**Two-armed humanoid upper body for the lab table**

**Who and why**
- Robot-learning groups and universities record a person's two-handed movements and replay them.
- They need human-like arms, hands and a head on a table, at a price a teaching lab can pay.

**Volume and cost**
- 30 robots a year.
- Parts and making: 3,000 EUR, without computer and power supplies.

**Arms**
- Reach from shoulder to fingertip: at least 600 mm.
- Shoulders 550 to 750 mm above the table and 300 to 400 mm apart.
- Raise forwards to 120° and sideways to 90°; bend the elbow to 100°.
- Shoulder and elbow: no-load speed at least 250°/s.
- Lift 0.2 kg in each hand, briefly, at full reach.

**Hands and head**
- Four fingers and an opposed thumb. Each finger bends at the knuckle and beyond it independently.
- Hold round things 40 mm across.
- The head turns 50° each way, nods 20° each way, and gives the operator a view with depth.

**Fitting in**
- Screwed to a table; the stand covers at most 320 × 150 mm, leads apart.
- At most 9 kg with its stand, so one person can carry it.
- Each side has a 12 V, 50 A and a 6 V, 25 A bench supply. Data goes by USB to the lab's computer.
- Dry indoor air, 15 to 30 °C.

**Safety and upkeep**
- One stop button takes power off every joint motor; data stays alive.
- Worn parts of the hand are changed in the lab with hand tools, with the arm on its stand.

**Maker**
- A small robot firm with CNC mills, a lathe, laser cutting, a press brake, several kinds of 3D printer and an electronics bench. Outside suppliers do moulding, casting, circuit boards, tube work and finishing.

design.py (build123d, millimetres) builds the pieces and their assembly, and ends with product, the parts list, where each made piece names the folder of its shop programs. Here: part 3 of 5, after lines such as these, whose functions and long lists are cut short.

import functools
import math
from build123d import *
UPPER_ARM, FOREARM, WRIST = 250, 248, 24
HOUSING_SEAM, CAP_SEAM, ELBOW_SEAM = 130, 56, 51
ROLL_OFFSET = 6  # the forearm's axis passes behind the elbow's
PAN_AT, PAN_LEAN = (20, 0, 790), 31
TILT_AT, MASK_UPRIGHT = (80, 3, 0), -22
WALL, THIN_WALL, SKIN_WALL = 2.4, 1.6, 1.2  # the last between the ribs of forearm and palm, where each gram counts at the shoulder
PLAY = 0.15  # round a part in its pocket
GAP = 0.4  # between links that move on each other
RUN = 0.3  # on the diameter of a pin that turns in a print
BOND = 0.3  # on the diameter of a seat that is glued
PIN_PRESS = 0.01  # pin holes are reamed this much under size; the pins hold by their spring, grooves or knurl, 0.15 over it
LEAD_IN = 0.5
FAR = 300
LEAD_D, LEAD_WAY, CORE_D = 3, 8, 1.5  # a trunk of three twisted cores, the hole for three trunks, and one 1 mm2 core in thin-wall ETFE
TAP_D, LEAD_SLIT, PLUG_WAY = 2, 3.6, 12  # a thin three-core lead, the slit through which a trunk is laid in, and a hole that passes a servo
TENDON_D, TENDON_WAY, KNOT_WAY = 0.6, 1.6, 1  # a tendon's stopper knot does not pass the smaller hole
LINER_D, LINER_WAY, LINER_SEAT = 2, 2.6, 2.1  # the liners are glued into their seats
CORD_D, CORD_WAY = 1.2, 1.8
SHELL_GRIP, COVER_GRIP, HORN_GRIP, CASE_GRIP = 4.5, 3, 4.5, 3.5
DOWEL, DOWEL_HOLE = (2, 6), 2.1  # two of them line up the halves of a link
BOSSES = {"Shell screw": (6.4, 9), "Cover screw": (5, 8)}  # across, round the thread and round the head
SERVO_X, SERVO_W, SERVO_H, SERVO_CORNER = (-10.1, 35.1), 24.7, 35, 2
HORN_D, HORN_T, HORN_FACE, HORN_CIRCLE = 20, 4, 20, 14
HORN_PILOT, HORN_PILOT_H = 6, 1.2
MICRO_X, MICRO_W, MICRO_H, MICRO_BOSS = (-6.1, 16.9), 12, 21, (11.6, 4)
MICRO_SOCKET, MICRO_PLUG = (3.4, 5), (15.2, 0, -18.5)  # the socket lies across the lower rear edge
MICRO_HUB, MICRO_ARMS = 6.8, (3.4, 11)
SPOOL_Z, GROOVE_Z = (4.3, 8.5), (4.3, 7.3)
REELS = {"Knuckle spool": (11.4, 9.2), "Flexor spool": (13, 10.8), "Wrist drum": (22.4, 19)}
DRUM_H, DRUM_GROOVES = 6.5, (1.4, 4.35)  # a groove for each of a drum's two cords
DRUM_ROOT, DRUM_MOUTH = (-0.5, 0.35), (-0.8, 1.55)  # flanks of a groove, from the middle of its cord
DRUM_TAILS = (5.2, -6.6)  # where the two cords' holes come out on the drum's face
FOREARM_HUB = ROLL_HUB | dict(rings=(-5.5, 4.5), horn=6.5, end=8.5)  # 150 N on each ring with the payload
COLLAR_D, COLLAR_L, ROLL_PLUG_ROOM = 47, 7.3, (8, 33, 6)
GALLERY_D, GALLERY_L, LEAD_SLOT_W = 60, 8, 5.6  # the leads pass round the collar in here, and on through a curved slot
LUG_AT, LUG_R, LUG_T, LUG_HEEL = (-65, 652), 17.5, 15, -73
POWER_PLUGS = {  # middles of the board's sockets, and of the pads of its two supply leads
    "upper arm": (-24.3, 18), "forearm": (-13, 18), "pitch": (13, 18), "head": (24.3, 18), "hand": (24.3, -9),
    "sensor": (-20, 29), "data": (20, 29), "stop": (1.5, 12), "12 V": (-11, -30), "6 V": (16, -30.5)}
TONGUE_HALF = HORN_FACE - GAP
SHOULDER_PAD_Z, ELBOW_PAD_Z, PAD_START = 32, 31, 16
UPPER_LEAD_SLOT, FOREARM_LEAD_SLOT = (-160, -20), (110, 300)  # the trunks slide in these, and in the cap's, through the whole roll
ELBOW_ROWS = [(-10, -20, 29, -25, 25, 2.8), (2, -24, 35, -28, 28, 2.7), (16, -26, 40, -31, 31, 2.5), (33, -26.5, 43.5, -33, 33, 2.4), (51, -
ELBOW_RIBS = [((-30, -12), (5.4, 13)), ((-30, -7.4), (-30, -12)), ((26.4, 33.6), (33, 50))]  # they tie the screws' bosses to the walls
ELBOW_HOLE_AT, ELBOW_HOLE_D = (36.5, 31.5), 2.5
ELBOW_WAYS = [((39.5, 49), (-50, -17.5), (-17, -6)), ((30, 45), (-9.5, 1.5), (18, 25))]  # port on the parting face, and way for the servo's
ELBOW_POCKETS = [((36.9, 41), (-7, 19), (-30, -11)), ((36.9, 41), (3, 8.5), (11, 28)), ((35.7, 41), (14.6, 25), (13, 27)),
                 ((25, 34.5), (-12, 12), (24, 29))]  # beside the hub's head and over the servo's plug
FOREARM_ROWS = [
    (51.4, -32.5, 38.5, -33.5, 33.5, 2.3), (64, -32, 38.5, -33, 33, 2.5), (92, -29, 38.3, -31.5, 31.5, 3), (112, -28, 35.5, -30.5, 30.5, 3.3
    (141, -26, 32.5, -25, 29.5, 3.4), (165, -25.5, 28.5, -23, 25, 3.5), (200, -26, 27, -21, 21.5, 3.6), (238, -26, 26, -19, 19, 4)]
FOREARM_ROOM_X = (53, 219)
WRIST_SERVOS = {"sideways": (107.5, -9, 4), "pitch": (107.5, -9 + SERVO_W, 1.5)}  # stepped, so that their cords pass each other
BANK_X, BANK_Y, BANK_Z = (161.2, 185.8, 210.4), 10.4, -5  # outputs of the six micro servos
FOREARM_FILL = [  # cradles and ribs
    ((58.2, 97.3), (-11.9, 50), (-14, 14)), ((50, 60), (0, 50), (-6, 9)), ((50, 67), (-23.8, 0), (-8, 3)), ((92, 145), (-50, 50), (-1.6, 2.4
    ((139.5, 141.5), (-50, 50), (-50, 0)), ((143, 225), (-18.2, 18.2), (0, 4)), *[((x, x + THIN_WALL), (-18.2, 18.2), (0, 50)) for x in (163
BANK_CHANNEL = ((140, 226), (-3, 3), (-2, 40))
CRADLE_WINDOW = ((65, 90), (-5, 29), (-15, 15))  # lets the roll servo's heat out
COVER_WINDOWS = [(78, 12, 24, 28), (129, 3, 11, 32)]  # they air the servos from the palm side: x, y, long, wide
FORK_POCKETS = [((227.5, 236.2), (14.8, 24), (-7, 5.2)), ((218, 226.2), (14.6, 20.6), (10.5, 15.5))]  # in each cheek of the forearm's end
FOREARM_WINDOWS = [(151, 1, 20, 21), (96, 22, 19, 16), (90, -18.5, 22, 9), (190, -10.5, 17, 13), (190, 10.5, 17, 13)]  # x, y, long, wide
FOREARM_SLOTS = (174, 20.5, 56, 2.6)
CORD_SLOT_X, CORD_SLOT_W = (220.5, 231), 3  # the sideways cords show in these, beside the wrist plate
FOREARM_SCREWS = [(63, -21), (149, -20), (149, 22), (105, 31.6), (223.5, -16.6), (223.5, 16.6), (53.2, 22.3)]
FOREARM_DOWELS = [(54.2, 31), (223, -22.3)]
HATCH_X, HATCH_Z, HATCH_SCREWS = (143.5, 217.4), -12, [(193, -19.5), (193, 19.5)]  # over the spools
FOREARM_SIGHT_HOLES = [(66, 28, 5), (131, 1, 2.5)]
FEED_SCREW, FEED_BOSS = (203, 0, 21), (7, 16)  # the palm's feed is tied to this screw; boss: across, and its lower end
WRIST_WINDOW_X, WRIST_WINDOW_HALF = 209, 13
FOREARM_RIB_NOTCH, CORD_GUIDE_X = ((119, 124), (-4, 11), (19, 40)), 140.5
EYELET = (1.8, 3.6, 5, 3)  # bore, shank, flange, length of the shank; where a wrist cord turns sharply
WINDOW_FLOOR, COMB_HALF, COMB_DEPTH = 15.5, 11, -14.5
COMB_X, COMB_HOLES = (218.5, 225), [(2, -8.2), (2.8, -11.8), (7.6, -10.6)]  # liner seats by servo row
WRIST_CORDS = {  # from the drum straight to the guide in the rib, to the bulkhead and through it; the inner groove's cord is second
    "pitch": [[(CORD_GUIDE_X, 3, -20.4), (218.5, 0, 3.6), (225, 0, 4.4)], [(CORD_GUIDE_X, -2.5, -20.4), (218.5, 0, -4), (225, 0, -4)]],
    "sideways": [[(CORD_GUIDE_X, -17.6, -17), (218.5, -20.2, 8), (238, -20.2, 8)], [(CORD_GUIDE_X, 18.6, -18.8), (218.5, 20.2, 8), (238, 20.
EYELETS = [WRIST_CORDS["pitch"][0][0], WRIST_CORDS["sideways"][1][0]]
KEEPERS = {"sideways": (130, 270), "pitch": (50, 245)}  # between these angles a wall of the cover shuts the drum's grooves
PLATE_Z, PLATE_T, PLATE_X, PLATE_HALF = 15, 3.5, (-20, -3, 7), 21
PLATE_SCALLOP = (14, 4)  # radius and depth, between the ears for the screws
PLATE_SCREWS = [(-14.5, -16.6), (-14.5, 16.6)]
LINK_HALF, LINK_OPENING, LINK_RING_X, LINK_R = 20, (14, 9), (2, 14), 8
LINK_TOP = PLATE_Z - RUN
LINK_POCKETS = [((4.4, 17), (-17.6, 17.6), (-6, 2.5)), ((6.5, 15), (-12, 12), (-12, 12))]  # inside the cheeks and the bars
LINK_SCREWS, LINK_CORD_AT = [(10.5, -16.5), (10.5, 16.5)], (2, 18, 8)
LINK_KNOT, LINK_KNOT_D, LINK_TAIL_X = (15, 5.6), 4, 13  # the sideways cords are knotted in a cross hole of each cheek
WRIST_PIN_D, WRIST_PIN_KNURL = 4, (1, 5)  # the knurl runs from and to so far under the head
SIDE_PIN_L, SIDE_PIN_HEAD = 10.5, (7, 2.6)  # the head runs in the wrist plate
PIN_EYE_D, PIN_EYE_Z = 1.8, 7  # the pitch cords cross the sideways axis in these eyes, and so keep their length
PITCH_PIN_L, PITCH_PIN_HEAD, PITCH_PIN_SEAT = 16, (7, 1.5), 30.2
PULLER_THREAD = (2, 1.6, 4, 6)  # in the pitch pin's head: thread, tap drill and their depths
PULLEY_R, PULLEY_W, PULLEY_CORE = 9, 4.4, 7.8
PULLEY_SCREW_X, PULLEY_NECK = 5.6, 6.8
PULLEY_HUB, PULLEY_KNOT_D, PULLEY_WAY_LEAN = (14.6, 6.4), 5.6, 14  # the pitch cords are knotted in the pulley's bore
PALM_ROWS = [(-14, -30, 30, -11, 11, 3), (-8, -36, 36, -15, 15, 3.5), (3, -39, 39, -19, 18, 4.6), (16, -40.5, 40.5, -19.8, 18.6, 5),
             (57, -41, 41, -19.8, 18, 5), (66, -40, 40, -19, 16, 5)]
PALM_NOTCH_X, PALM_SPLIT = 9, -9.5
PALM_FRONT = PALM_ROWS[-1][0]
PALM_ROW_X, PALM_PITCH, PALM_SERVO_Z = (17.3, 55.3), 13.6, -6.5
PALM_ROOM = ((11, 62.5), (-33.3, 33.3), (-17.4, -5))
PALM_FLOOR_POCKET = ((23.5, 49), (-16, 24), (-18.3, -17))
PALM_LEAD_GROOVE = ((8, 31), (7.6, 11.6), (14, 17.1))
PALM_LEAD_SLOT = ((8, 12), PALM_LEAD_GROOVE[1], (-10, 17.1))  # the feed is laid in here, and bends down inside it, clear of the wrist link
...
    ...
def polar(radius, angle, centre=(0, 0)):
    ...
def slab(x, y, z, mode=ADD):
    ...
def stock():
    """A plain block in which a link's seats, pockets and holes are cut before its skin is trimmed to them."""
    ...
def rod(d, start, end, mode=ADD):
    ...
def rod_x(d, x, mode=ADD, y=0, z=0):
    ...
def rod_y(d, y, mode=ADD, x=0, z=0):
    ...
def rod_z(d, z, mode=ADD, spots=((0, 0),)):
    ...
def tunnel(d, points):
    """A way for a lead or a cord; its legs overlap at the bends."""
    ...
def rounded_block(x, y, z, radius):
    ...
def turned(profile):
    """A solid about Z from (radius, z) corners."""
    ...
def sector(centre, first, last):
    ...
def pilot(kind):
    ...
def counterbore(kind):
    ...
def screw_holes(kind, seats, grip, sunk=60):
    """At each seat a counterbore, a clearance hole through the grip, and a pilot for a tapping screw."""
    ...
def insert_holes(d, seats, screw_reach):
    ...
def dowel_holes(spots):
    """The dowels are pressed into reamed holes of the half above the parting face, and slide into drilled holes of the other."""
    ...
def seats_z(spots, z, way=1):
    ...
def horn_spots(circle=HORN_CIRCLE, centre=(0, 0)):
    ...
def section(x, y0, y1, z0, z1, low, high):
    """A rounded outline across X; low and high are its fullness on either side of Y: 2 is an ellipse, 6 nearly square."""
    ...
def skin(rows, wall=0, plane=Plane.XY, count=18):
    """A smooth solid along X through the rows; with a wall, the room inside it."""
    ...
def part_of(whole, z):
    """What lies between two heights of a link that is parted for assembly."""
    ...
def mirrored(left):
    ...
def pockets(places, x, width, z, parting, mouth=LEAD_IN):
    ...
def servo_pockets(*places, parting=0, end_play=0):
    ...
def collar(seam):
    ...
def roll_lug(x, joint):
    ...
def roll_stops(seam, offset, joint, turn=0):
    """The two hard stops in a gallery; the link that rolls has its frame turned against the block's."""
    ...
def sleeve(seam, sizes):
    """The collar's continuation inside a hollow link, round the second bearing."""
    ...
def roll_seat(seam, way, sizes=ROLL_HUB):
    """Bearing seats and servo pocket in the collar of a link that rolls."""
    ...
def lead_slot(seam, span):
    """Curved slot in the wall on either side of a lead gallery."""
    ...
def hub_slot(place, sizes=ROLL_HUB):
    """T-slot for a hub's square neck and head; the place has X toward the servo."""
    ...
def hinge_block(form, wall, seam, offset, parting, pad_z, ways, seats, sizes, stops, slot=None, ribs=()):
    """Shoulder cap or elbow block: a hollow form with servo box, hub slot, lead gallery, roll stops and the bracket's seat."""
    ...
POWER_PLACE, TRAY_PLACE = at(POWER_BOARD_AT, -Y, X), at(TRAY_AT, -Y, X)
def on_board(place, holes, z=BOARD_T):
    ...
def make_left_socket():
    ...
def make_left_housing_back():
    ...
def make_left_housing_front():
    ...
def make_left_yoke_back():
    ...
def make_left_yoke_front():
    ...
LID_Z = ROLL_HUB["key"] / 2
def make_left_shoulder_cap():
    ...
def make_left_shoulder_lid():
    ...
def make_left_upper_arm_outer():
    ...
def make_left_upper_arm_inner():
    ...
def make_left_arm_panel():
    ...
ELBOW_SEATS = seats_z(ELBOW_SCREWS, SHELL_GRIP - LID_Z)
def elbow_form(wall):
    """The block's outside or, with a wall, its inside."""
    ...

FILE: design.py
@functools.cache
def elbow_block():
    stops = roll_stops(ELBOW_SEAM, ROLL_OFFSET, "forearm roll")
    with BuildPart() as gallery:  # it reaches out to the skin
        add(skin(ELBOW_ROWS, THIN_WALL, count=10))
        slab((ELBOW_SEAM - GALLERY_L, FAR), ALL, ALL, KEEP)
        add(stops, mode=CUT)
    with BuildPart() as block:
        add(hinge_block(elbow_form, THIN_WALL, ELBOW_SEAM, ROLL_OFFSET, -LID_Z, ELBOW_PAD_Z, ELBOW_WAYS + ELBOW_POCKETS, ELBOW_SEATS, FOREARM_HUB, stops, ribs=ELBOW_RIBS))
        add(gallery.part, mode=CUT)
        rod_z(ELBOW_HOLE_D, (0, FAR), CUT, [ELBOW_HOLE_AT])
    return block.part


@functools.cache
def make_left_elbow_block():
    return part_of(elbow_block(), (-LID_Z, FAR))


@functools.cache
def make_left_elbow_lid():
    return part_of(elbow_block(), (-FAR, -LID_Z))


# ======== Forearm and wrist
WRIST_PLACES = {axis: at(spot, -Z, X) for axis, spot in WRIST_SERVOS.items()}
BANK_PLACES = {(row, way): at((x, way * BANK_Y, BANK_Z), -Z, -X) for row, x in enumerate(BANK_X) for way in (-1, 1)}
FOREARM_SEATS = seats_z(FOREARM_SCREWS[:1], COVER_GRIP) + seats_z(FOREARM_SCREWS[1:], -COVER_GRIP, -1)
HATCH_SEATS = seats_z(HATCH_SCREWS, HATCH_Z - COVER_GRIP, -1)
DRUM_WELL = REELS["Wrist drum"][0] + 2 * GAP
PLATE_PLACES = [at((FOREARM, 0, way * PLATE_Z), Z * way, X) for way in (1, -1)]


def micro_pockets(places, top, parting):
    pockets(places, MICRO_X, MICRO_W + 2 * PLAY, (-MICRO_H, top), parting, RUN)


def micro_pads(places):
    """Pads of a cover that hold the micro servos down by their shoulders."""
    with Locations(*[place * Pos(MICRO_X[1] - 3.5, 0, 0) for place in places]):
        Box(3, 4, FAR, align=UP)

@functools.cache
def forearm():
    with BuildPart() as fill:
        for box in FOREARM_FILL:
            slab(*box)
        sleeve(ELBOW_SEAM, FOREARM_HUB)
        for name, (x, y, z) in WRIST_SERVOS.items():
            with BuildPart():
                rod_z(DRUM_WELL + 2 * SKIN_WALL, (-FAR, z - HORN_FACE), spots=[(x, y)])
                add(sector((x, y), *KEEPERS[name]), mode=KEEP)
        for x, y in FOREARM_SCREWS[1:4]:
            slab((x - 6, x + 4), (y - math.copysign(4, y), math.copysign(FAR, y)), (-COVER_GRIP, 9))
        for x, y in HATCH_SCREWS:
            for inward, top in ((2.7, BANK_Z + 1.5), (3.7, HATCH_Z)):
                slab((x - 3.7, x + 3.7), (y - math.copysign(inward, y), math.copysign(FAR, y)), (-FAR, top))
        rod_z(REELS["Flexor spool"][0] + 2 * GAP, (-FAR, BANK_Z), CUT, [(BANK_X[1], y) for y in both(BANK_Y)])
        micro_pads(BANK_PLACES.values())
        for box in (BANK_CHANNEL, FOREARM_RIB_NOTCH, CRADLE_WINDOW):
            slab(*box, CUT)
        rod_z(FEED_BOSS[0], (FEED_BOSS[1], FAR), spots=[FEED_SCREW[:2]])
        with Locations(*[(x - MICRO_PLUG[0], 0, BANK_Z - MICRO_PLUG[2]) for x in BANK_X]):
            Box(MICRO_SOCKET[0] + 2, BANK_Y, MICRO_SOCKET[1] + 1, mode=CUT)
        for guide, *_ in WRIST_CORDS["pitch"] + WRIST_CORDS["sideways"]:
            rod_x(EYELET[1] + BOND if guide in EYELETS else LINER_WAY, (CORD_GUIDE_X - 2, CORD_GUIDE_X + 2), CUT, *guide[1:])
    with BuildPart() as room:
        add(skin(FOREARM_ROWS, SKIN_WALL))
        slab(FOREARM_ROOM_X, ALL, ALL, KEEP)
        add(fill.part, mode=CUT)
    with BuildPart() as arm:
        add(skin(FOREARM_ROWS))
        collar(ELBOW_SEAM)
        roll_lug((ELBOW_SEAM - COLLAR_L, ELBOW_SEAM + 2), "forearm roll")  # printed on end, it runs up into the end wall
        add(room.part, mode=CUT)
        with BuildPart(mode=KEEP):
            stock()
            roll_seat(ELBOW_SEAM, Y, FOREARM_HUB)
            dowel_holes(FOREARM_DOWELS)
            servo_pockets(*WRIST_PLACES.values())
            x, y, z = WRIST_SERVOS["pitch"]
            slab((x + SERVO_X[0] - PLAY, x + SERVO_X[1] + PLAY), (y - SERVO_W / 2 - 1, y), (z - SERVO_H / 2, z + SERVO_H / 2), CUT)  # the two lie case to case
            slab((ELBOW_SEAM + SERVO_H, x), (SERVO_X[0], SERVO_W / 2), both(HORN_D / 2 + 1), CUT)
            for x, y, _ in WRIST_SERVOS.values():  # the wrist cords are set and changed through these windows
                rod_z(DRUM_WELL, (-FAR, 0), CUT, [(x, y)])
            micro_pockets(BANK_PLACES.values(), 0, 0)
            for way, windows in ((1, FOREARM_WINDOWS), (-1, COVER_WINDOWS)):
                with BuildSketch(Plane.XY.offset(way * WINDOW_FLOOR)):
                    for x, y, long, wide in windows:
                        with Locations((x, y)):
                            RectangleRounded(long, wide, 2.5)
                extrude(amount=way * FAR, mode=CUT)
            with BuildSketch(Plane.XY.offset(10)):
                with Locations(*[(FOREARM_SLOTS[0], y) for y in both(FOREARM_SLOTS[1])]):
                    SlotOverall(*FOREARM_SLOTS[2:])
                for x, y, d in FOREARM_SIGHT_HOLES:
                    with Locations((x, y)):
                        Circle(d / 2)
            extrude(amount=FAR, mode=CUT)
            add(rounded_block((WRIST_WINDOW_X, FAR), both(WRIST_WINDOW_HALF), (3, FAR), 3), mode=CUT)
            slab((COMB_X[1], FAR), both(WRIST_WINDOW_HALF), ALL, CUT)
            for way, place in zip((1, -1), PLATE_PLACES):
                slab((FOREARM + PLATE_X[0] - PLAY, FAR), ALL, (way * PLATE_Z, way * FAR), CUT)
                for along, across, high in FORK_POCKETS:
                    slab(along, [way * y for y in across], high, CUT)
                screw_holes("Cover screw", on_board(place, PLATE_SCREWS, PLATE_T), PLATE_T, sunk=0)
            for cord in WRIST_CORDS["sideways"]:
                tunnel(LINER_WAY, cord[-2:])
                _, y, z = cord[-1]
                add(rounded_block(CORD_SLOT_X, (y - CORD_SLOT_W / 2, y + CORD_SLOT_W / 2), (z, FAR), 1), mode=CUT)
            lead_slot(ELBOW_SEAM, FOREARM_LEAD_SLOT)
            screw_holes("Cover screw", FOREARM_SEATS[:1] + FOREARM_SEATS[3:], COVER_GRIP)
            screw_holes("Cover screw", FOREARM_SEATS[1:3], COVER_GRIP, sunk=0)  # under the hatch
            screw_holes("Panel screw", HATCH_SEATS, COVER_GRIP)
            screw_holes("Board screw", [Pos(FEED_SCREW)], 0)
    return arm.part


@functools.cache
def make_left_forearm_frame():
    with BuildPart() as comb:
        slab(COMB_X, both(COMB_HALF), (COMB_DEPTH, 1))
        for y, z in COMB_HOLES:
            for way in (1, -1):
                rod_x(TENDON_WAY, COMB_X, CUT, way * y, z)
                rod_x(LINER_SEAT, (COMB_X[0] + 1.5, COMB_X[1]), CUT, way * y, z)
        tunnel(LINER_WAY, WRIST_CORDS["pitch"][1][-2:])
    with BuildPart() as frame:
        add(part_of(forearm(), (0, FAR)))
        add(comb.part)
    return frame.part


def hatch_room(play):
    with BuildPart() as room:
        span = HATCH_X[0] - play, HATCH_X[1] + play
        slab(span, ALL, (-FAR, HATCH_Z))
        slab(span, both(BANK_Y + MICRO_W / 3), (-FAR, BANK_Z + 1))
    return room.part


@functools.cache
def make_left_forearm_hatch():
    """Its pads hold the six micro servos; without it they lift out, and their tendons can be set."""
    with BuildPart() as hatch:
        add(forearm())
        add(hatch_room(0), mode=KEEP)
    return hatch.part


@functools.cache
def make_left_forearm_cover():
    with BuildPart() as cover:
        add(part_of(forearm(), (-FAR, 0)))
        add(hatch_room(RUN), mode=CUT)
        slab((COMB_X[0] - RUN, FAR), both(COMB_HALF + PLAY), (COMB_DEPTH - RUN, 1), CUT)
        pockets(WRIST_PLACES.values(), SERVO_X, SERVO_W + PLAY, both(SERVO_H / 2), 0)  # the frame grips the wrist servos, and the cover slips over them
        (x, y), bore = FOREARM_SCREWS[-1], counterbore("Cover screw")
        slab((x - bore / 2, x), (y - bore / 2, y + bore / 2), (-FAR, -COVER_GRIP), CUT)  # this screw's well opens on the end face
    return cover.part


def grooved(outside, core, z):
    """A drum with a V-groove for its cord."""
    low, high = z
    middle, rim = (low + high) / 2, 0.6
    return turned([(0, low), (outside / 2, low), (outside / 2, low + rim), (core / 2, middle - 0.2), (core / 2, middle + 0.2), (outside / 2, high - rim), (outside / 2, high), (0, high)])


DRUM_SEATS = seats_z(horn_spots(), DRUM_H)


def make_wrist_drum():
    """Each cord lies alone in its groove, under the rim. It comes up through a slanting hole, and is drawn taut and hitched under a screw of its own."""
    rim, core = (d / 2 for d in REELS["Wrist drum"])
    groove = [(rim, DRUM_MOUTH[0]), (core, DRUM_ROOT[0]), (core, DRUM_ROOT[1]), (rim, DRUM_MOUTH[1])]
    with BuildPart() as drum:
        add(turned([(0, 0), (rim, 0), *[(r, z + flank) for z in DRUM_GROOVES for r, flank in groove], (rim, DRUM_H), (0, DRUM_H)]))
        Hole(HORN_PILOT / 2 + 0.1)
        for z, tail in zip(DRUM_GROOVES, DRUM_TAILS):
            mouth, top = Vector(math.copysign(core, tail), 0, z), Vector(tail, 0, DRUM_H)
            tunnel(TENDON_WAY, [mouth, 2 * top - mouth])
        screw_holes("Drum screw", DRUM_SEATS, DRUM_H, sunk=0)
    return drum.part


def spool(outside, core):
    """A ring on the hub of a micro servo's horn, whose arms lie in its slot."""
    with BuildPart() as ring:
        add(grooved(outside, core, GROOVE_Z))
        rod_z(outside, (GROOVE_Z[1], SPOOL_Z[1]))
        rod_z(MICRO_HUB + BOND, ALL, CUT)
        slab(both(MICRO_ARMS[0] / 2 + PLAY), ALL, (GROOVE_Z[1], FAR), CUT)
        slab((core / 2, FAR), both(0.5), (sum(GROOVE_Z) / 2, FAR), CUT)  # the tendon passes up to the centre screw
    return ring.part


def make_knuckle_spool():
    return spool(*REELS["Knuckle spool"])


def make_flexor_spool():
    return spool(*REELS["Flexor spool"])


def make_wrist_plate():
    back, shoulder, nose = PLATE_X
    with BuildPart() as plate:
        with BuildSketch() as plan:
            with BuildLine():
                Polyline((shoulder, PLATE_HALF), (back, PLATE_HALF), (back, -PLATE_HALF), (shoulder, -PLATE_HALF))
                ThreePointArc((shoulder, -PLATE_HALF), (nose, 0), (shoulder, PLATE_HALF))
            make_face()
            with Locations((back - PLATE_SCALLOP[0] + PLATE_SCALLOP[1], 0)):
                Circle(PLATE_SCALLOP[0], mode=CUT)
            fillet(plan.vertices(), 2)
        extrude(amount=PLATE_T, dir=Z)
        chamfer(plate.edges().group_by(Axis.Z)[-1], LEAD_IN)
        with Locations(Rot(180, 0, 0)):
            CounterSinkHole((SIDE_PIN_HEAD[0] + RUN) / 2, SIDE_PIN_HEAD[0] / 2 + LEAD_IN, PLATE_T - 1, 90)
        screw_holes("Cover screw", seats_z(PLATE_SCREWS, PLATE_T), PLATE_T, sunk=0)
    return plate.part


def make_wrist_link():
    back, front = LINK_RING_X
    with BuildPart() as link:
        with BuildSketch():
            Circle(LINK_R)
            Polygon((0, -LINK_R + 1), (back, -LINK_OPENING[0]), (back, -LINK_HALF), (front, -LINK_HALF), (front, LINK_HALF), (back, LINK_HALF), (back, LINK_OPENING[0]), (0, LINK_R - 1), align=None)
        extrude(amount=LINK_TOP, both=True)
        with BuildSketch(Plane.XZ.offset(LINK_OPENING[0]), Plane.XZ.offset(-LINK_HALF)):
            with BuildLine():
                Polyline(polar(LINK_R, 60, (WRIST, 0)), (front, LINK_TOP), (front, -LINK_TOP), polar(LINK_R, -60, (WRIST, 0)))
                CenterArc((WRIST, 0), LINK_R, -60, 120)
            make_face()
        extrude(amount=LINK_HALF - LINK_OPENING[0], dir=-Y)
        slab(ALL, both(LINK_OPENING[0]), both(LINK_OPENING[1]), CUT)
        for box in LINK_POCKETS:
            slab(*box, CUT)
        rod_z(WRIST_PIN_D - PIN_PRESS, ALL, CUT)
        rod_y(WRIST_PIN_D + RUN, ALL, CUT, x=WRIST)
        x, y, z = LINK_CORD_AT
        for way in (1, -1):
            knot = LINK_KNOT[0], way * y, LINK_KNOT[1]
            tunnel(TENDON_WAY, [(x, way * y, z), knot, (LINK_TAIL_X, way * y, LINK_TOP)])  # the knot takes the pull, and the screw only the tail
        rod_y(LINK_KNOT_D, ALL, CUT, *LINK_KNOT)
        screw_holes("Cord screw", seats_z(LINK_SCREWS, LINK_TOP), 0, sunk=0)
    return link.part


def headed_pin(length, head, high):
    shank = WRIST_PIN_D / 2
    return turned([(0, -length), (shank - LEAD_IN, -length), (shank, LEAD_IN - length), (shank, 0), (head / 2, 0), (head / 2, high), (0, high)])


def make_wrist_pitch_pin():
    """Knurled under its head, where it is pressed into the palm; its end runs in the link. A screw in the head's thread draws it out."""
    _, drill, _, depth = PULLER_THREAD
    top = PITCH_PIN_HEAD[1]
    with BuildPart() as pin:
        add(headed_pin(PITCH_PIN_L, *PITCH_PIN_HEAD))
        add(turned([(0, top), (drill / 2, top), (drill / 2, top - depth), (0, top - depth - 0.3 * drill)]), mode=CUT)
    return pin.part


def make_wrist_side_pin():
    """Knurled under its head, where it is pressed into the link; its head runs in the wrist plate."""
    with BuildPart() as pin:
        add(headed_pin(SIDE_PIN_L, *SIDE_PIN_HEAD))
        rod_x(PIN_EYE_D, ALL, CUT, z=PIN_EYE_Z - LINK_TOP)
    return pin.part


# ======== Hand
PALM_PLACES = {(row, column): at((x, column * PALM_PITCH, PALM_SERVO_Z), -Z, -X if row else X) for row, x in enumerate(PALM_ROW_X) for column in range(-2, 3)}
PALM_SEATS = seats_z(PALM_SCREWS, PALM_SPLIT - COVER_GRIP, -1)
PULLEY_SEATS = [at((PULLEY_SCREW_X, 0, way * PULLEY_NECK), Z * way, X) for way in (1, -1)]
THUMB_PLACE = Pos(THUMB_AT) * Rot(0, 0, THUMB_TILT) * at((0, 0, 0), -X, -Y)
LUG_Z, HOOD_Z = (KNUCKLE_Z[0] - KNUCKLE_LUG, KNUCKLE_Z[0] - JOINT_PLAY), (KNUCKLE_Z[1] + JOINT_PLAY, KNUCKLE_Z[1] + KNUCKLE_LUG)  # under and over a knuckle
KNUCKLE_PIN_Z = (sum(KNUCKLE_Z) - KNUCKLE_PIN_L) / 2


def ridges(wall=0):
    """Ridges on the back of the hand, which end as the knuckles' hoods; with a wall, the room inside them."""
    near, far = (radius - wall for radius in RIDGE_R)
    for x, y in FINGERS.values():
        start, end = Vector(PALM_NOTCH_X + 1, 0.6 * y, RIDGE_Z[0]), Vector(x + KNUCKLE_R - 0.6, y, RIDGE_Z[1])
        long = (end - start).length
        ridge = turned([(0, 0), (near, 0), (far, long - 6), (far - 0.8, long - 2.5), (far - 3, long), (0, long)])
        with Locations(at(start, end - start, (end - start).cross(Z).cross(start - end))):
            add(ridge)


@functools.cache
def palm():
    with BuildPart() as fill:
        slab((PALM_NOTCH_X, FAR), both(PALM_BLOCK_HALF), ALL)
        slab((PALM_NOTCH_X, FAR), ALL, (PALM_GUSSET_Z, FAR))
        for x in PALM_BAYS:
            slab(x, ALL, (PALM_BAY_Z, FAR), CUT)
        slab((PALM_ROOM[0][1], FAR), ALL, ALL)
        slab(*THUMB_ROOT)
        rod_y(PIN_BOSS_D, ALL)
        slab((0, PALM_ROOM[0][0]), ALL, both(THIN_WALL / 2))  # a web ties each pin's boss to the palm
        slab((-FAR, PALM_NOTCH_X), both(LINK_HALF + RUN + THIN_WALL), (-FAR, PALM_SPLIT))  # a cheek stiffens each of the cover's horns
        with Locations(*[(x, y, PALM_SPLIT) for x, y in PALM_SCREWS]):
            for long, side in zip(BOSSES["Cover screw"], (UP, DOWN)):
                Box(long, *PALM_BOSS, align=side)
    with BuildPart() as room:  # back, sides and horns are hollow, and the horns open at their ends
        add(skin(PALM_ROWS, SKIN_WALL, count=14))
        ridges(SKIN_WALL)
        slab((-FAR, HORN_MOUTH[0]), ALL, ALL, CUT)
        extrude(Face(section(HORN_MOUTH[0] + 1, *HORN_MOUTH[1:])), amount=PALM_NOTCH_X, dir=-X)
        add(fill.part, mode=CUT)
    with BuildPart() as hand:
        add(skin(PALM_ROWS, count=14))
        ridges()
        slab((PALM_FRONT, FAR), ALL, (-FAR, FINGER_Z + HOOD_Z[0]), CUT)
        with BuildSketch(Plane.XY.offset(FINGER_Z + LUG_Z[0])):
            for x, y in FINGERS.values():
                SlotCenterPoint((PALM_FRONT, y), (x - 0.6, y), 2 * KNUCKLE_R)
        extrude(amount=LUG_Z[1] - LUG_Z[0])
        add(room.part, mode=CUT)
        with BuildPart(mode=KEEP):
            stock()
            slab((-FAR, PALM_NOTCH_X), both(LINK_HALF + RUN), ALL, CUT)
            for way in (1, -1):
                slab(LINER_PORT[0], [way * y for y in LINER_PORT[1]], LINER_PORT[2], CUT)
            screw_holes("Cover screw", PALM_SEATS, COVER_GRIP)
    return hand.part


def pulley_point(radius, way):
    """On the hole that takes a pitch cord from the pulley's groove to its bore."""
    z, x = polar(radius, PULLEY_WAY_LEAN)
    return x, 0, way * z


@functools.cache
def make_left_palm():
    with BuildPart() as pulley:
        add(grooved(2 * PULLEY_R, 2 * PULLEY_CORE, both(PULLEY_W / 2)), rotation=(90, 0, 0))
        rod_y(PULLEY_HUB[0], both(PULLEY_HUB[1] / 2))
        with BuildSketch():  # the neck spreads to the walls between the servos
            flank = [(2, PULLEY_W / 2), (PALM_NOTCH_X, PALM_PITCH / 2), (PALM_NOTCH_X + 1, PALM_PITCH / 2)]
            Polygon(*[(x, -y) for x, y in flank], *flank[::-1], align=None)
        extrude(amount=PULLEY_NECK, both=True)
        for way in (1, -1):
            slab((PULLEY_SCREW_X - 2.4, FAR), ALL, (way * PULLEY_NECK, way * FAR), CUT)
            rod(TENDON_WAY, (0, 0, 0), pulley_point(PULLEY_R + 1, way), CUT)
        rod_y(PULLEY_KNOT_D, ALL, CUT)  # the knots take the pull, and the screws only the tails
        screw_holes("Cord screw", PULLEY_SEATS, 0, sunk=0)
    with BuildPart() as frame:
        add(part_of(palm(), (PALM_SPLIT, FAR)))
        add(pulley.part)
        with BuildPart(mode=KEEP):
            stock()
            micro_pockets(PALM_PLACES.values(), MICRO_BOSS[1], PALM_SPLIT)
            for box in (PALM_LEAD_GROOVE, PALM_LEAD_SLOT, PALM_FRONT_POCKET):
                slab(*box, CUT)
            with Locations((sum(PALM_ROW_X) / 2, 0, MICRO_H + PALM_SERVO_Z)), GridLocations(0, PALM_PITCH, 1, 5):
                Box(MICRO_W / 2, PALM_LEAD_NOTCH, FAR, align=DOWN, mode=CUT)
            for way in (1, -1):
                rod_y(WRIST_PIN_D - PIN_PRESS, (way * LINK_HALF, way * FAR), CUT)
                rod_y(PITCH_PIN_HEAD[0] + 0.6, (way * PITCH_PIN_SEAT, way * FAR), CUT)
            rod_z(KNUCKLE_PIN_D - PIN_PRESS, (-FAR, FINGER_Z + KNUCKLE_PIN_Z + KNUCKLE_PIN_L), CUT, FINGERS.values())
            rod_z(PUNCH_HOLE, ALL, CUT, FINGERS.values())
            for x, y in FINGERS.values():
                rod_x(CORD_WAY, (x + ELASTIC_KNOT_X, FAR), CUT, y, ELASTIC_ANCHOR_Z)
                rod_z(ELASTIC_KNOT_D, (FINGER_Z + HOOD_Z[0], ELASTIC_ANCHOR_Z + ELASTIC_KNOT_D / 2), CUT, [(x + ELASTIC_KNOT_X, y)])
    return frame.part


def guide_holes(name):
    """Ways of a finger's two knuckle tendons through the front of the palm."""
    y = FINGERS[name][1]
    return [[(PALM_ROOM[0][1] - 1, *mouth), (PALM_FRONT + 0.5, y + side, TENDON_Z + 1)] for mouth, side in zip(GUIDE_MOUTHS[name], both(TENDON_SPAN))]


def thumb_guide():
    """A cord's hole with a rounded lip at each end."""
    (low, high), bore, lip = THUMB_GUIDE_Z, TENDON_WAY / 2, THUMB_GUIDE_LIP
    with BuildPart() as way:
        with BuildSketch(Plane.XZ):
            Polygon((0, low), (bore + lip, low), (bore + lip, 0), (0, 0), align=None)
            with Locations((bore, low)):
                RectangleRounded(4 * lip, high - low, lip, align=(Align.MIN, Align.MIN), mode=CUT)
        revolve(axis=Axis.Z)
    return way.part


@functools.cache
def make_left_palm_cover():
    """It guides the knuckle tendons, holds the servos down and carries the thumb; the tendons are set through its windows once it is screwed on."""
    windows = [(place.position.X, place.position.Y) for spot, place in PALM_PLACES.items() if spot != KNUCKLE_SERVOS["thumb"][0]]
    with BuildPart() as lugs:
        with BuildSketch(Plane.XY.offset(LUG_Z[0]), Plane.XY.offset(HOOD_Z[0])):
            Circle(KNUCKLE_R)
            Rectangle(2 * KNUCKLE_R, PALM_SPLIT - THUMB_AT[2] - 4, align=(Align.CENTER, Align.MIN))
            Circle((KNUCKLE_PIN_D - PIN_PRESS) / 2, mode=CUT)
        extrude(amount=LUG_Z[1] - LUG_Z[0])
    with BuildPart() as room:
        slab(*PALM_ROOM)
        chamfer(room.edges().group_by(Axis.Z)[0], 1.6)
        slab(*PALM_FLOOR_POCKET)
    with BuildPart() as pads:
        micro_pads(PALM_PLACES.values())
        for name, d in THUMB_GUIDE_POSTS.items():
            rod_z(d, THUMB_GUIDE_Z, spots=[THUMB_GUIDES[name]])
        post_z = PALM_FLOOR_POCKET[2][0], TENDON_POST_TOP
        rod_z(TENDON_POST_D, post_z, spots=[TENDON_POST_AT])
        slab((TENDON_POST_AT[0], PALM_ROOM[0][1] + 1), TENDON_POST_WEB, post_z)
        slab(ALL, ALL, (PALM_FLOOR_POCKET[2][0] - PLAY, 0), KEEP)
    with BuildPart() as cover:
        add(part_of(palm(), (-FAR, PALM_SPLIT)))
        with Locations(THUMB_PLACE):
            add(lugs.part)
        add(room.part, mode=CUT)
        add(pads.part)
        with BuildPart(mode=KEEP):
            stock()
            slab(*THUMB_GUIDE_NOTCH, CUT)
            rod_z(SPOOL_WINDOW_D, (-FAR, TENDON_Z), CUT, windows)
            guide = thumb_guide()
            with Locations(*THUMB_GUIDES.values()):
                add(guide, mode=CUT)
            for name, (_, y) in FINGERS.items():
                for way in guide_holes(name):
                    tunnel(TENDON_WAY, way)
                rod_x(LINER_SEAT, (PALM_ROOM[0][1] - 2, PALM_FRONT - 1.2), CUT, y, LINER_SEAT_Z)
                rod_x(TENDON_WAY, (PALM_ROOM[0][1], FAR), CUT, y, LINER_SEAT_Z)
    return cover.part


def make_knuckle():
    low, high = KNUCKLE_Z
    with BuildPart() as knuckle:
        with BuildSketch(Plane.XZ):
            Polygon((0, low), (KNUCKLE, low), polar(JOINT_R, 70, (KNUCKLE, 0)), (KNUCKLE_R, high), (0, high), align=None)
            with Locations((KNUCKLE, 0)):
                Circle(JOINT_R)
        extrude(amount=JOINT_W / 2, both=True)
        slab(ALL, ALL, KNUCKLE_Z, KEEP)
        rod_z(2 * KNUCKLE_R, KNUCKLE_Z)
        slab(WING_X, both(FINGER_W / 2), (low, 0))
        rod_z(KNUCKLE_PIN_D + RUN, ALL, CUT)
        rod_y(FINGER_PIN_D + RUN, ALL, CUT, x=KNUCKLE)
        rod_y(TENDON_WAY, ALL, CUT, *THUMB_CORD_HOLE)  # one end of the thumb's swing cord passes through here
        rod_y(pilot("Cord screw"), ALL, CUT, *THUMB_CORD_SCREW)  # to the screw that clamps both
        rod_z(CORD_WAY, ALL, CUT, [(THUMB_ELASTIC_X, 0)])  # the thumb's elastic is knotted here
    return knuckle.part


def finger_fork():
    """Rounds a segment's long edges, and cuts the fork, pin hole and elastic's groove at its root."""
    with BuildSketch(Plane.YZ) as across:
        RectangleRounded(FINGER_W, FINGER_T + 0.2, FINGER_EDGE)
    extrude(across.sketch, amount=FAR, both=True, mode=KEEP)
    slab((-FAR, FORK), both(JOINT_W / 2 + JOINT_PLAY), ALL, CUT)
    rod_y(FINGER_PIN_D - PIN_PRESS, ALL, CUT)
    slab(ALL, both(ELASTIC_GROOVE[0] / 2), (FINGER_T / 2 - ELASTIC_GROOVE[1], FAR), CUT)


def segment(length, first):
    """A finger segment: fork with heels at the root, tongue at the far end. The first of a digit anchors tendons and elastic; the next has bands over the elastic."""
    half, shoulder = FINGER_T / 2, length - HEEL
    with BuildPart() as bone:
        with BuildSketch(Plane.XZ):
            if first:  # long heels, and cheeks that pass the knuckle's wings
                Circle(LONG_HEEL)
                Rectangle(FAR, half, align=(Align.CENTER, Align.MIN), mode=KEEP)
                Circle(JOINT_R)
                Polygon((0, half), (0, -JOINT_R), (JOINT_R, -JOINT_R), (half, -half), (shoulder, -half), (shoulder, half), align=None)
            else:
                Circle(half)
                Rectangle(shoulder, FINGER_T, align=(Align.MIN, Align.CENTER))
                Rectangle(HEEL, half, align=(Align.MAX, Align.MIN))
        extrude(amount=FINGER_W, both=True)
        finger_fork()
        with BuildSketch(Plane.XZ):
            SlotCenterPoint((length - JOINT_R, 0), (length, 0), 2 * JOINT_R)
        extrude(amount=JOINT_W / 2, both=True)
        rod_y(FINGER_PIN_D + RUN, ALL, CUT, x=length)
        rod_x(TENDON_WAY, ALL, CUT, z=FLEXOR_Z)
        if first:
            screw_holes("Cord screw", [Pos(ELASTIC_SCREW_X, 0, half)], 0, sunk=0)
            rod_z(TENDON_WAY, ALL, CUT, [(ANCHOR_X, y) for y in both(ANCHOR_Y)])
            add(rounded_block((BACK_POCKET[0], shoulder - POCKET_END), both(BACK_POCKET[1]), (BACK_POCKET[2], FINGER_T), 2), mode=CUT)
        else:
            for x, long in zip((FORK + 3, shoulder - 2.5), BANDS):
                with Locations((x, 0, half)):
                    Box(long, *BAND_SECTION, align=UP)
    return bone.part


def sheave(length):
    """Sinks a channel round the tongue, on whose round floor the ligaments wind."""
    with BuildPart() as channel:
        slab((length - JOINT_R, FAR), both(SHEAVE_W / 2), ALL)
        rod_y(2 * SHEAVE_R, ALL, CUT, x=length)
        slab((0, length), both(SHEAVE_WEB[0] / 2), both(SHEAVE_WEB[1] / 2), CUT)
    add(channel.part, mode=CUT)

def ligament_run(way):
    """A ligament's straight run through the middle segment, from sheave to sheave; that on the +Y side rises."""
    x, z = polar(LIGAMENT_R, 90 - LIGAMENT_LEAN)
    return [(x, way * LIGAMENT_Y, -way * z), (MIDDLE - x, way * LIGAMENT_Y, way * z)]


def make_proximal_segment():
    with BuildPart() as bone:
        add(segment(PROXIMAL, True))
        sheave(PROXIMAL)
        for y in both(LIGAMENT_Y):  # the ligaments' knots lie in the pocket
            rod_x(KNOT_WAY, (PROXIMAL / 2, PROXIMAL - LIGAMENT_R), CUT, y)
    return bone.part


def make_middle_segment():
    with BuildPart() as ways:
        for way in (1, -1):
            rod(LIGAMENT_WAY, *ligament_run(way))
        slab((0, MIDDLE - JOINT_R), ALL, ALL, KEEP)
    with BuildPart() as bone:
        add(segment(MIDDLE, False))
        sheave(MIDDLE)
        add(ways.part, mode=CUT)
    return bone.part


def make_thumb_metacarpal():
    (near, far), (y, z) = LINER_LUG[0], LINER_LUG_AT
    with BuildPart() as bone:
        add(segment(METACARPAL, True))
        slab(*LINER_LUG)
        for way in (1, -1):
            rod_x(TENDON_WAY, (near, far), CUT, way * y, z)
            rod_x(LINER_SEAT, (near, far - 2), CUT, way * y, z)
    return bone.part


def make_thumb_segment():
    with BuildPart() as bone:
        add(segment(THUMB_MIDDLE, False))
        rod_z(TENDON_WAY + GAP, ALL, CUT, [(THUMB_MIDDLE / 2, 0)])  # its tendon comes up here, and is tied to the far band
    return bone.part


def make_fingertip():
    half = FINGER_T / 2
    nose = (FINGERTIP - TIP_R, half - TIP_R)
    with BuildPart() as tip:
        with BuildSketch(Plane.XZ):
            with BuildLine():
                CenterArc((0, 0), half, 180, 90)
                Polyline((0, -half), (FINGERTIP / 2, -half), polar(TIP_R, -58, nose))
                CenterArc(nose, TIP_R, -58, 148)
                Polyline((nose[0], half), (-HEEL, half), (-HEEL, 0), (-half, 0))
            make_face()
        extrude(amount=FINGER_W, both=True)
        add(rounded_block((-FAR, FINGERTIP + RUN), both(FINGER_W / 2), ALL, TIP_R), mode=KEEP)
        finger_fork()
        slab((FORK, TIP_SCREWS[0][0] + counterbore("Board screw") / 2), ALL, (TIP_SEAT_Z, FAR), CUT)
        screw_holes("Board screw", seats_z(TIP_SCREWS, TIP_SEAT_Z), 0, sunk=0)
        insert_holes(2, [Pos(TIP_INSERT_X, 0, half)], 6)
        tunnel(TENDON_WAY, TIP_TENDON_WAY)  # over the guide pin, out at the nose, and back in a loop round the screw
        rod_y(GUIDE_PIN[0] - PIN_PRESS, ALL, CUT, *GUIDE_PIN_AT)
    return tip.part


# ======== Neck and head
STRUT_Y = (SPACER_L + STRUT_T) / 2
PAN_PLACE = at(PAN_AT, Y, Z.rotate(Axis.Y, PAN_LEAN))
NECK_LID_SEATS = [PAN_PLACE * at((x, LID_Z + COVER_GRIP, z), Y, X) for x, z in NECK_LID_SCREWS]


def neck_screw_seat(y):
    return at((NECK_SCREW_AT[0], y, NECK_SCREW_AT[1]), -X, Z)


def strut_outline():
    with BuildSketch() as outline:
        with BuildLine():
            Spline(*STRUT_FRONT)
            Line(STRUT_FRONT[-1], STRUT_BACK[0])
            Spline(*STRUT_BACK)
            Polyline(STRUT_BACK[-1], polar(STRUT_EYE_R - 1, 0, LUG_AT), STRUT_HEEL, STRUT_TOE, STRUT_FRONT[0])
        make_face()
        with Locations(LUG_AT):
            Circle(STRUT_EYE_R)
    return outline.sketch


def make_neck_strut():
    with BuildSketch() as lattice:
        Polygon(*STRUT_WINDOW, align=None)
        for a, b in STRUT_BARS:
            SlotCenterPoint(((a[0] + b[0]) / 2, (a[1] + b[1]) / 2), b, STRUT_BAR, mode=CUT)
    windows = [cell for cell in lattice.faces() if cell.area > STRUT_BAR ** 2]
    windows = [Face(cell.outer_wire().offset_2d(-STRUT_CORNER).offset_2d(STRUT_CORNER)) for cell in windows]
    outline = strut_outline()
    with BuildPart() as strut:
        with BuildSketch(Plane.XZ):
            add(outline)
            add(windows, mode=CUT)
        extrude(amount=STRUT_T / 2, both=True)
        rod_y(pilot("Neck bolt"), ALL, CUT, *LUG_AT)
        screw_holes("Shell screw", [neck_screw_seat(0)], COVER_GRIP, sunk=0)
    return strut.part


def make_neck_spacer():
    with BuildPart() as spacer:
        Cylinder(SPACER_D / 2, SPACER_L)
        Hole(pilot("Neck bolt") / 2)
        chamfer(spacer.edges().filter_by(GeomType.CIRCLE), LEAD_IN)
    return spacer.part


def neck_lid_room():
    with BuildPart() as room:
        with Locations(PAN_PLACE * Pos(NECK_LID_X, LID_Z, 0)):
            Box(FAR, FAR, FAR, align=(Align.MIN, Align.MIN, Align.CENTER))
    return room.part


@functools.cache
def neck_top():
    outline = strut_outline()
    with BuildPart() as block:
        with BuildSketch(Plane.XZ):
            Polygon(*NECK_BLOCK, align=None)
        extrude(amount=NECK_BLOCK_W / 2, both=True)
        with Locations(PAN_PLACE * Pos(-GALLERY_L, 0, 0)):
            Box(FAR, FAR, FAR, align=(Align.MIN, Align.CENTER, Align.CENTER), mode=CUT)
        with BuildSketch(*[Plane.XZ.offset(y) for y in both(STRUT_Y)]):
            add(outline)
        extrude(amount=STRUT_T / 2 + PLAY, both=True, mode=CUT)
        hub_slot(PAN_PLACE * Rot(90, 0, 0))
        screw_holes("Shell screw", [neck_screw_seat(y) for y in both(STRUT_Y)], SHELL_GRIP)
        screw_holes("Cover screw", NECK_LID_SEATS, COVER_GRIP)
    return block.part


def make_neck_block():
    with BuildPart() as block:
        add(neck_top())
        add(neck_lid_room(), mode=CUT)
    return block.part


def make_neck_lid():
    with BuildPart() as lid:
        add(neck_top())
        add(neck_lid_room(), mode=KEEP)
    return lid.part


TILT_PLACE = at(TILT_AT, -Z, -X)
PAN_SEATS = seats_z(PAN_SCREWS, -SHELL_GRIP, -1)


@functools.cache
def pan_housing():
    x, y, _ = TILT_AT
    with BuildPart() as housing:
        rod_x(PAN_D, (0, PAN_L))
        slab((0, PAN_L), *PAN_NOSE)
        with BuildPart(mode=CUT):
            rod_x(PAN_ROOM[2], PAN_ROOM[:2])
            slab(ALL, both(PAN_ROOM[3]), (PAN_NOSE[1][1], FAR), KEEP)
        with BuildSketch():
            SlotCenterPoint(((x + PAN_L + 8) / 2, y), (x, y), 2 * TILT_POST_R)
        extrude(amount=TONGUE_HALF, both=True)
        collar(0)
        chamfer(housing.edges().group_by(Axis.X)[0], 1)
        roll_seat(0, Y)
        servo_pockets(TILT_PLACE)
        dowel_holes(PAN_DOWELS)
        radius, first, step, count = PAN_RIM_HOLES
        for k in range(count):
            rod_x(PAN_RIM_HOLE[0], (0, PAN_RIM_HOLE[1]), CUT, *polar(radius, first + k * step))
        with BuildSketch(Plane.YZ), Locations(PAN_LEAD_HOLE):
            SlotOverall(PLUG_WAY, LEAD_WAY)
        extrude(amount=FAR, both=True, mode=CUT)
        for box in PAN_PLUG_ROOMS:
            slab(*box, CUT)
        screw_holes("Shell screw", PAN_SEATS, SHELL_GRIP)
    return housing.part


def make_pan_housing_left():
    return part_of(pan_housing(), (0, FAR))


def make_pan_housing_right():
    return part_of(pan_housing(), (-FAR, 0))


def temple_seat(way):
    return at((0, sum(TEMPLE_POST[1]) / 2, way * TEMPLE_SEAT), Z * way, X)


def make_head_link():
    with BuildPart() as link:
        with BuildSketch():
            Circle(HEAD_LINK_R)
            Rectangle(2 * TEMPLE_POST[0][1], sum(TEMPLE_POST[1]) / 2, align=(Align.CENTER, Align.MIN))
        extrude(amount=HORN_GRIP)
        add(rounded_block(*TEMPLE_POST, (0, TEMPLE_Z - HORN_FACE), 2))
        chamfer(link.edges().group_by(Axis.Z)[-1], LEAD_IN)
        rod_z(HORN_PILOT + 0.2, ALL, CUT)
        rod_z(pilot("Horn screw"), ALL, CUT, horn_spots())
        screw_holes("Cover screw", [Pos(0, 0, -HORN_FACE) * temple_seat(1)], TEMPLE_SEAT - TEMPLE_Z)
    return link.part


CAMERA_PLACE = at((sum(VISOR[0]) / 2, CAMERA_FLOOR, 0), Y, Z)
CAMERA_SEATS = [CAMERA_PLACE * seat for seat in seats_z(CAMERA_HOLES, -CASE_GRIP, -1)]


def make_mask():
    (_, half), (back, front) = TEMPLE_POST
    with BuildPart() as fill:
        with BuildSketch(Plane.XY.offset(RIB_Z[0]), Plane.XY.offset(-RIB_Z[1])):
            Polygon(*RIB, align=None)
        extrude(amount=RIB_Z[1] - RIB_Z[0], dir=Z)
        for way in (1, -1):  # the posts of the head links slide into these seats from behind
            slab(both(half + 4), (back, front + 4), (way * (TEMPLE_Z - 5), way * FAR))
            slab(both(half + PLAY), (0, front), (way * HORN_FACE, way * TEMPLE_Z), CUT)
        with Locations(CAMERA_PLACE):
            Box(2 * RIB_Z[1], CAMERA[1], CASE_GRIP, align=DOWN)
    with BuildPart() as room:
        add(skin(MASK_ROWS[1:-1], WALL, count=26))
        add(fill.part, mode=CUT)
    with BuildPart() as mask:
        add(skin(MASK_ROWS, count=30))
        add(skin(NOSE_ROWS, count=10))
        for x, y, high, deep, wide in LIPS:
            add(skin([(x + high * u, y - deep * f, y + deep * f, -wide * f, wide * f, 2) for u, f in ((-1, 0.5), (-0.5, 0.9), (0, 1), (0.5, 0.9), (1, 0.5))], count=7))
        with BuildPart():
            slab(*VISOR)
            fillet(edges().filter_by(Axis.Y), 5)
            fillet(edges().group_by(Axis.Y)[-1], 3)
        add(room.part, mode=CUT)
        with BuildSketch():
            with BuildLine():
                Spline(*MASK_RIM[:-1])
                Polyline(MASK_RIM[-2], MASK_RIM[-1], (MASK_RIM[-1][0], -FAR), (MASK_RIM[0][0], -FAR), MASK_RIM[0])
            make_face()
        extrude(amount=FAR, both=True, mode=CUT)
        slab(*CROWN_TAB)
        recess = rounded_block(*[both(size / 2 + PLAY) for size in CAMERA[:2]], (0, FAR), 3)
        with Locations(CAMERA_PLACE):
            add(recess, mode=CUT)
            Cylinder(PLUG_WAY / 2, 4 * CASE_GRIP, mode=CUT)
        screw_holes("Cover screw", [temple_seat(1), temple_seat(-1)], TEMPLE_SEAT - TEMPLE_Z)
        screw_holes("Case screw", CAMERA_SEATS, CASE_GRIP, sunk=CASE_GRIP)
    return mask.part


# ======== The right side's handed pieces
def make_right_socket():
    return mirrored(make_left_socket())


def make_right_housing_back():
    return mirrored(make_left_housing_back())


def make_right_housing_front():
    return mirrored(make_left_housing_front())


def make_right_yoke_back():
    return mirrored(make_left_yoke_back())


def make_right_yoke_front():
    return mirrored(make_left_yoke_front())


def make_right_shoulder_cap():
    return mirrored(make_left_shoulder_cap())


def make_right_shoulder_lid():
    return mirrored(make_left_shoulder_lid())


def make_right_upper_arm_outer():
    return mirrored(make_left_upper_arm_outer())


def make_right_upper_arm_inner():
    return mirrored(make_left_upper_arm_inner())


def make_right_arm_panel():
    return mirrored(make_left_arm_panel())


def make_right_elbow_block():
    return mirrored(make_left_elbow_block())


def make_right_elbow_lid():
    return mirrored(make_left_elbow_lid())


def make_right_forearm_frame():
    return mirrored(make_left_forearm_frame())


def make_right_forearm_cover():
    return mirrored(make_left_forearm_cover())


def make_right_forearm_hatch():
    return mirrored(make_left_forearm_hatch())


def make_right_palm():
    return mirrored(make_left_palm())


def make_right_palm_cover():
    return mirrored(make_left_palm_cover())


# ======== Assembly: links, joints, leads and order
WORLD = Rot(0, 0, 90)  # the robot faces +y
HERE = Location()
TURNED_ROUND, TURNED_OVER = ({"left": HERE, "right": turn} for turn in (Rot(0, 0, 180), Rot(180, 0, 0)))  # for pieces that serve both sides
PLACES, BODIES = {}, {"stand": []}
JOINTS, JOINS, STOPS, COUPLES, DRIVES, CABLES, GROUPS, TOOLS = [], [], [], [], [], [], [], []
LARGE = dict(rated=2.8, peak=8.3, speed=300)
# The servos drive their joints directly. A straight level arm takes 3.8 N m, and 4.9 with the payload: all that the swing gives, so loads are lifted by the pitch.
# For long, pitch holds a straight empty arm at 47 deg and swing at 25; above that the controller reads each servo's heat, and lowers the arm before one trips.
MEDIUM = dict(rated=1.6, peak=4.9, speed=450)
LIGHT = dict(rated=1, peak=2.9, speed=270)  # forearm roll and wrist need under 0.4 N m, and take the lighter servo of the same outline
MICRO = dict(rated=0.07, peak=0.22, speed=600)
ELASTIC_TORQUE = 0.05  # N m on a straight knuckle: 6.2 N on 8 mm
RED, GREY, BLACK, ORANGE, BLUE = "red plastic", "light grey plastic", "black rubber", "orange plastic", "#2f9fd8 plastic"
TRUNKS = {"upper arm": RED, "forearm": BLACK, "hand": GREY}
BRAID, LINER, CORD = "white plastic", "#bcd4ee plastic", "#e8a9a0 plastic"


def listed(vector):
    return [round(c, 5) for c in vector]


class Link:
    """A body with a frame on it. Frames are those of the left side; on the right they are mirrored."""

    def __init__(self, side, body, frame=HERE):
        self.side, self.body, self.frame, self.hand = side, body, frame, -1 if side == "right" else 1

    def point(self, spot=(0, 0, 0)):
        x, y, z = (self.frame * Pos(spot)).position
        return (WORLD * Pos(x, self.hand * y, z)).position

    def way(self, direction):
        return self.point(direction) - self.point()

    def at(self, place):
        return Link(self.side, self.body, self.frame * place)

    def fit(self, piece, places=(HERE,)):
        """Places copies of a piece on this body and gives their names."""
        names = []
        for there in map(self.at, places):
            PLACES.setdefault(piece, []).append(at(there.point(), there.way(Z), there.way(X)))
            names.append(f"{piece}-{len(PLACES[piece])}")
        BODIES.setdefault(self.body, []).extend(names)
        return names

    def handed(self, piece):
        return self.fit(f"{self.side.capitalize()} {piece}")

    def put(self, names, way=Z, travel=60):
        return {"put": names, "from": listed(self.way(way)), "travel": travel}

    def fasten(self, piece, seats, travel=70):
        return self.at(seats[0]).put(self.fit(piece, seats), Z, travel)

    def dowel(self, half, spots):
        dowels = self.fit("Dowel", seats_z(spots, -DOWEL[1] / 2))
        join(dowels, half, "press")
        return self.put(dowels, -Z, 20)

    def hinge(self, joint, body, place, axis, angle=0, limits=None):
        there = self.at(place)
        child = Link(self.side, f"{self.side} {body}", there.frame * Location((0, 0, 0), axis, angle))
        child.joint = f"{self.side} {joint}"
        JOINTS.append({"name": child.joint, "type": "hinge", "on": self.body, "moves": child.body, "at": listed(there.point()), "axis": listed(there.way(axis) * self.hand)})
        if limits:
            JOINTS[-1]["range"] = [limit - angle for limit in limits]
        return child

    def group(self, name, steps):
        GROUPS.append({"group": f"{self.side} {name}", "steps": [{"put": steps[0]}, *steps[1:]]})
        return [f"@{self.side} {name}"]


def join(names, other, how):
    JOINS.extend([name, other[0], how] for name in names)


def cable(d, finish, *runs):
    """A lead, liner or cord through runs of (link, point, point, ...)."""
    spots = [(link.body, link.point(p)) for link, *points in runs for p in points]
    legs = [(b - a).normalized() for (_, a), (_, b) in zip(spots, spots[1:])]
    lengths = [(b - a).length for (_, a), (_, b) in zip(spots, spots[1:])]
    ways = [legs[0], *[(a * p + b * q).normalized() for a, b, p, q in zip(legs, legs[1:], lengths, lengths[1:])], legs[-1]]
    CABLES.append({"d": d, "finish": finish, "through": [[body, listed(p), listed(way)] for (body, p), way in zip(spots, ways)]})


def splice(link, spot):
    """The trunk that passes this point is cut there, and soldered again with a tap; gives the tap's start."""
    place = [link.body, listed(link.point(spot))]
    trunk, k = next((lead, k) for lead in CABLES for k, point in enumerate(lead["through"]) if point[:2] == place)
    CABLES.append(trunk | {"through": trunk["through"][k:]})
    del trunk["through"][k + 1:]
    return link, spot


def shifted(points, by):
    return [Vector(p) + by for p in points]


def taut(points):
    """Straight runs that turn within a cord's thickness of each guide."""
    points = [Vector(p) for p in points]
    turns = [b + (other - b).normalized() * CORD_D for a, b, c in zip(points, points[1:], points[2:]) for other in (a, c)]
    return [points[0], *turns, points[-1]]


def rounded(points, d):
    """Straight runs of a lead that meet in arcs of three diameters' radius."""
    points, arcs = [Vector(p) for p in points], []
    for a, b, c in zip(points, points[1:], points[2:]):
        back, on = (a - b).normalized(), (c - b).normalized()
        half = math.radians(back.get_angle(on)) / 2
        reach, cut = 3 * d / math.tan(half), 3 * d / math.sin(half) - 3 * d
        arcs += [b + back * reach, b + (back + on).normalized() * cut, b + on * reach]
    return [points[0], *arcs, points[-1]]


def cores(apart, *runs, finishes=(RED, BLACK)):
    """A flat lead: its two cores lie side by side."""
    for way, finish in zip((1, -1), finishes):
        cable(CORE_D, finish, *[(link, *shifted(points, apart * way * CORE_D / 2)) for link, *points in runs])


def strand(points, k, across=Z):
    """One of three trunks that lie together round the points."""
    points = [Vector(p) for p in points]
    ways = [b - a for a, b in zip(points[:1] + points, points[1:] + points[-1:])]
    return [p + (way.cross(across).normalized() * LEAD_D / math.sqrt(3)).rotate(Axis((0, 0, 0), way), 120 * k) for p, way in zip(points, ways)]


def outlet(girdle, name, d=LEAD_D):
    """The run of a lead from its socket on the power board; the right side's board is the left one turned round."""
    points = [(*POWER_PLUGS[name], z) for z in PLUG_REACH] + BOARD_LEADS[name]
    return girdle.at(POWER_PLACE), *rounded([(girdle.hand * x, y, z) for x, y, z in points], d)


def backward(run):
    return run[0], *run[:0:-1]


def drive(link, servo, rating, ratio=1, coupled=None):
    DRIVES.append({"joint": link.joint, "by": servo, "rated": round(rating["rated"] * ratio, 2), "peak": round(rating["peak"] * ratio, 2), "speed": round(rating["speed"] / ratio), "brake": False})
    if coupled:
        DRIVES[-1]["with"] = coupled.joint
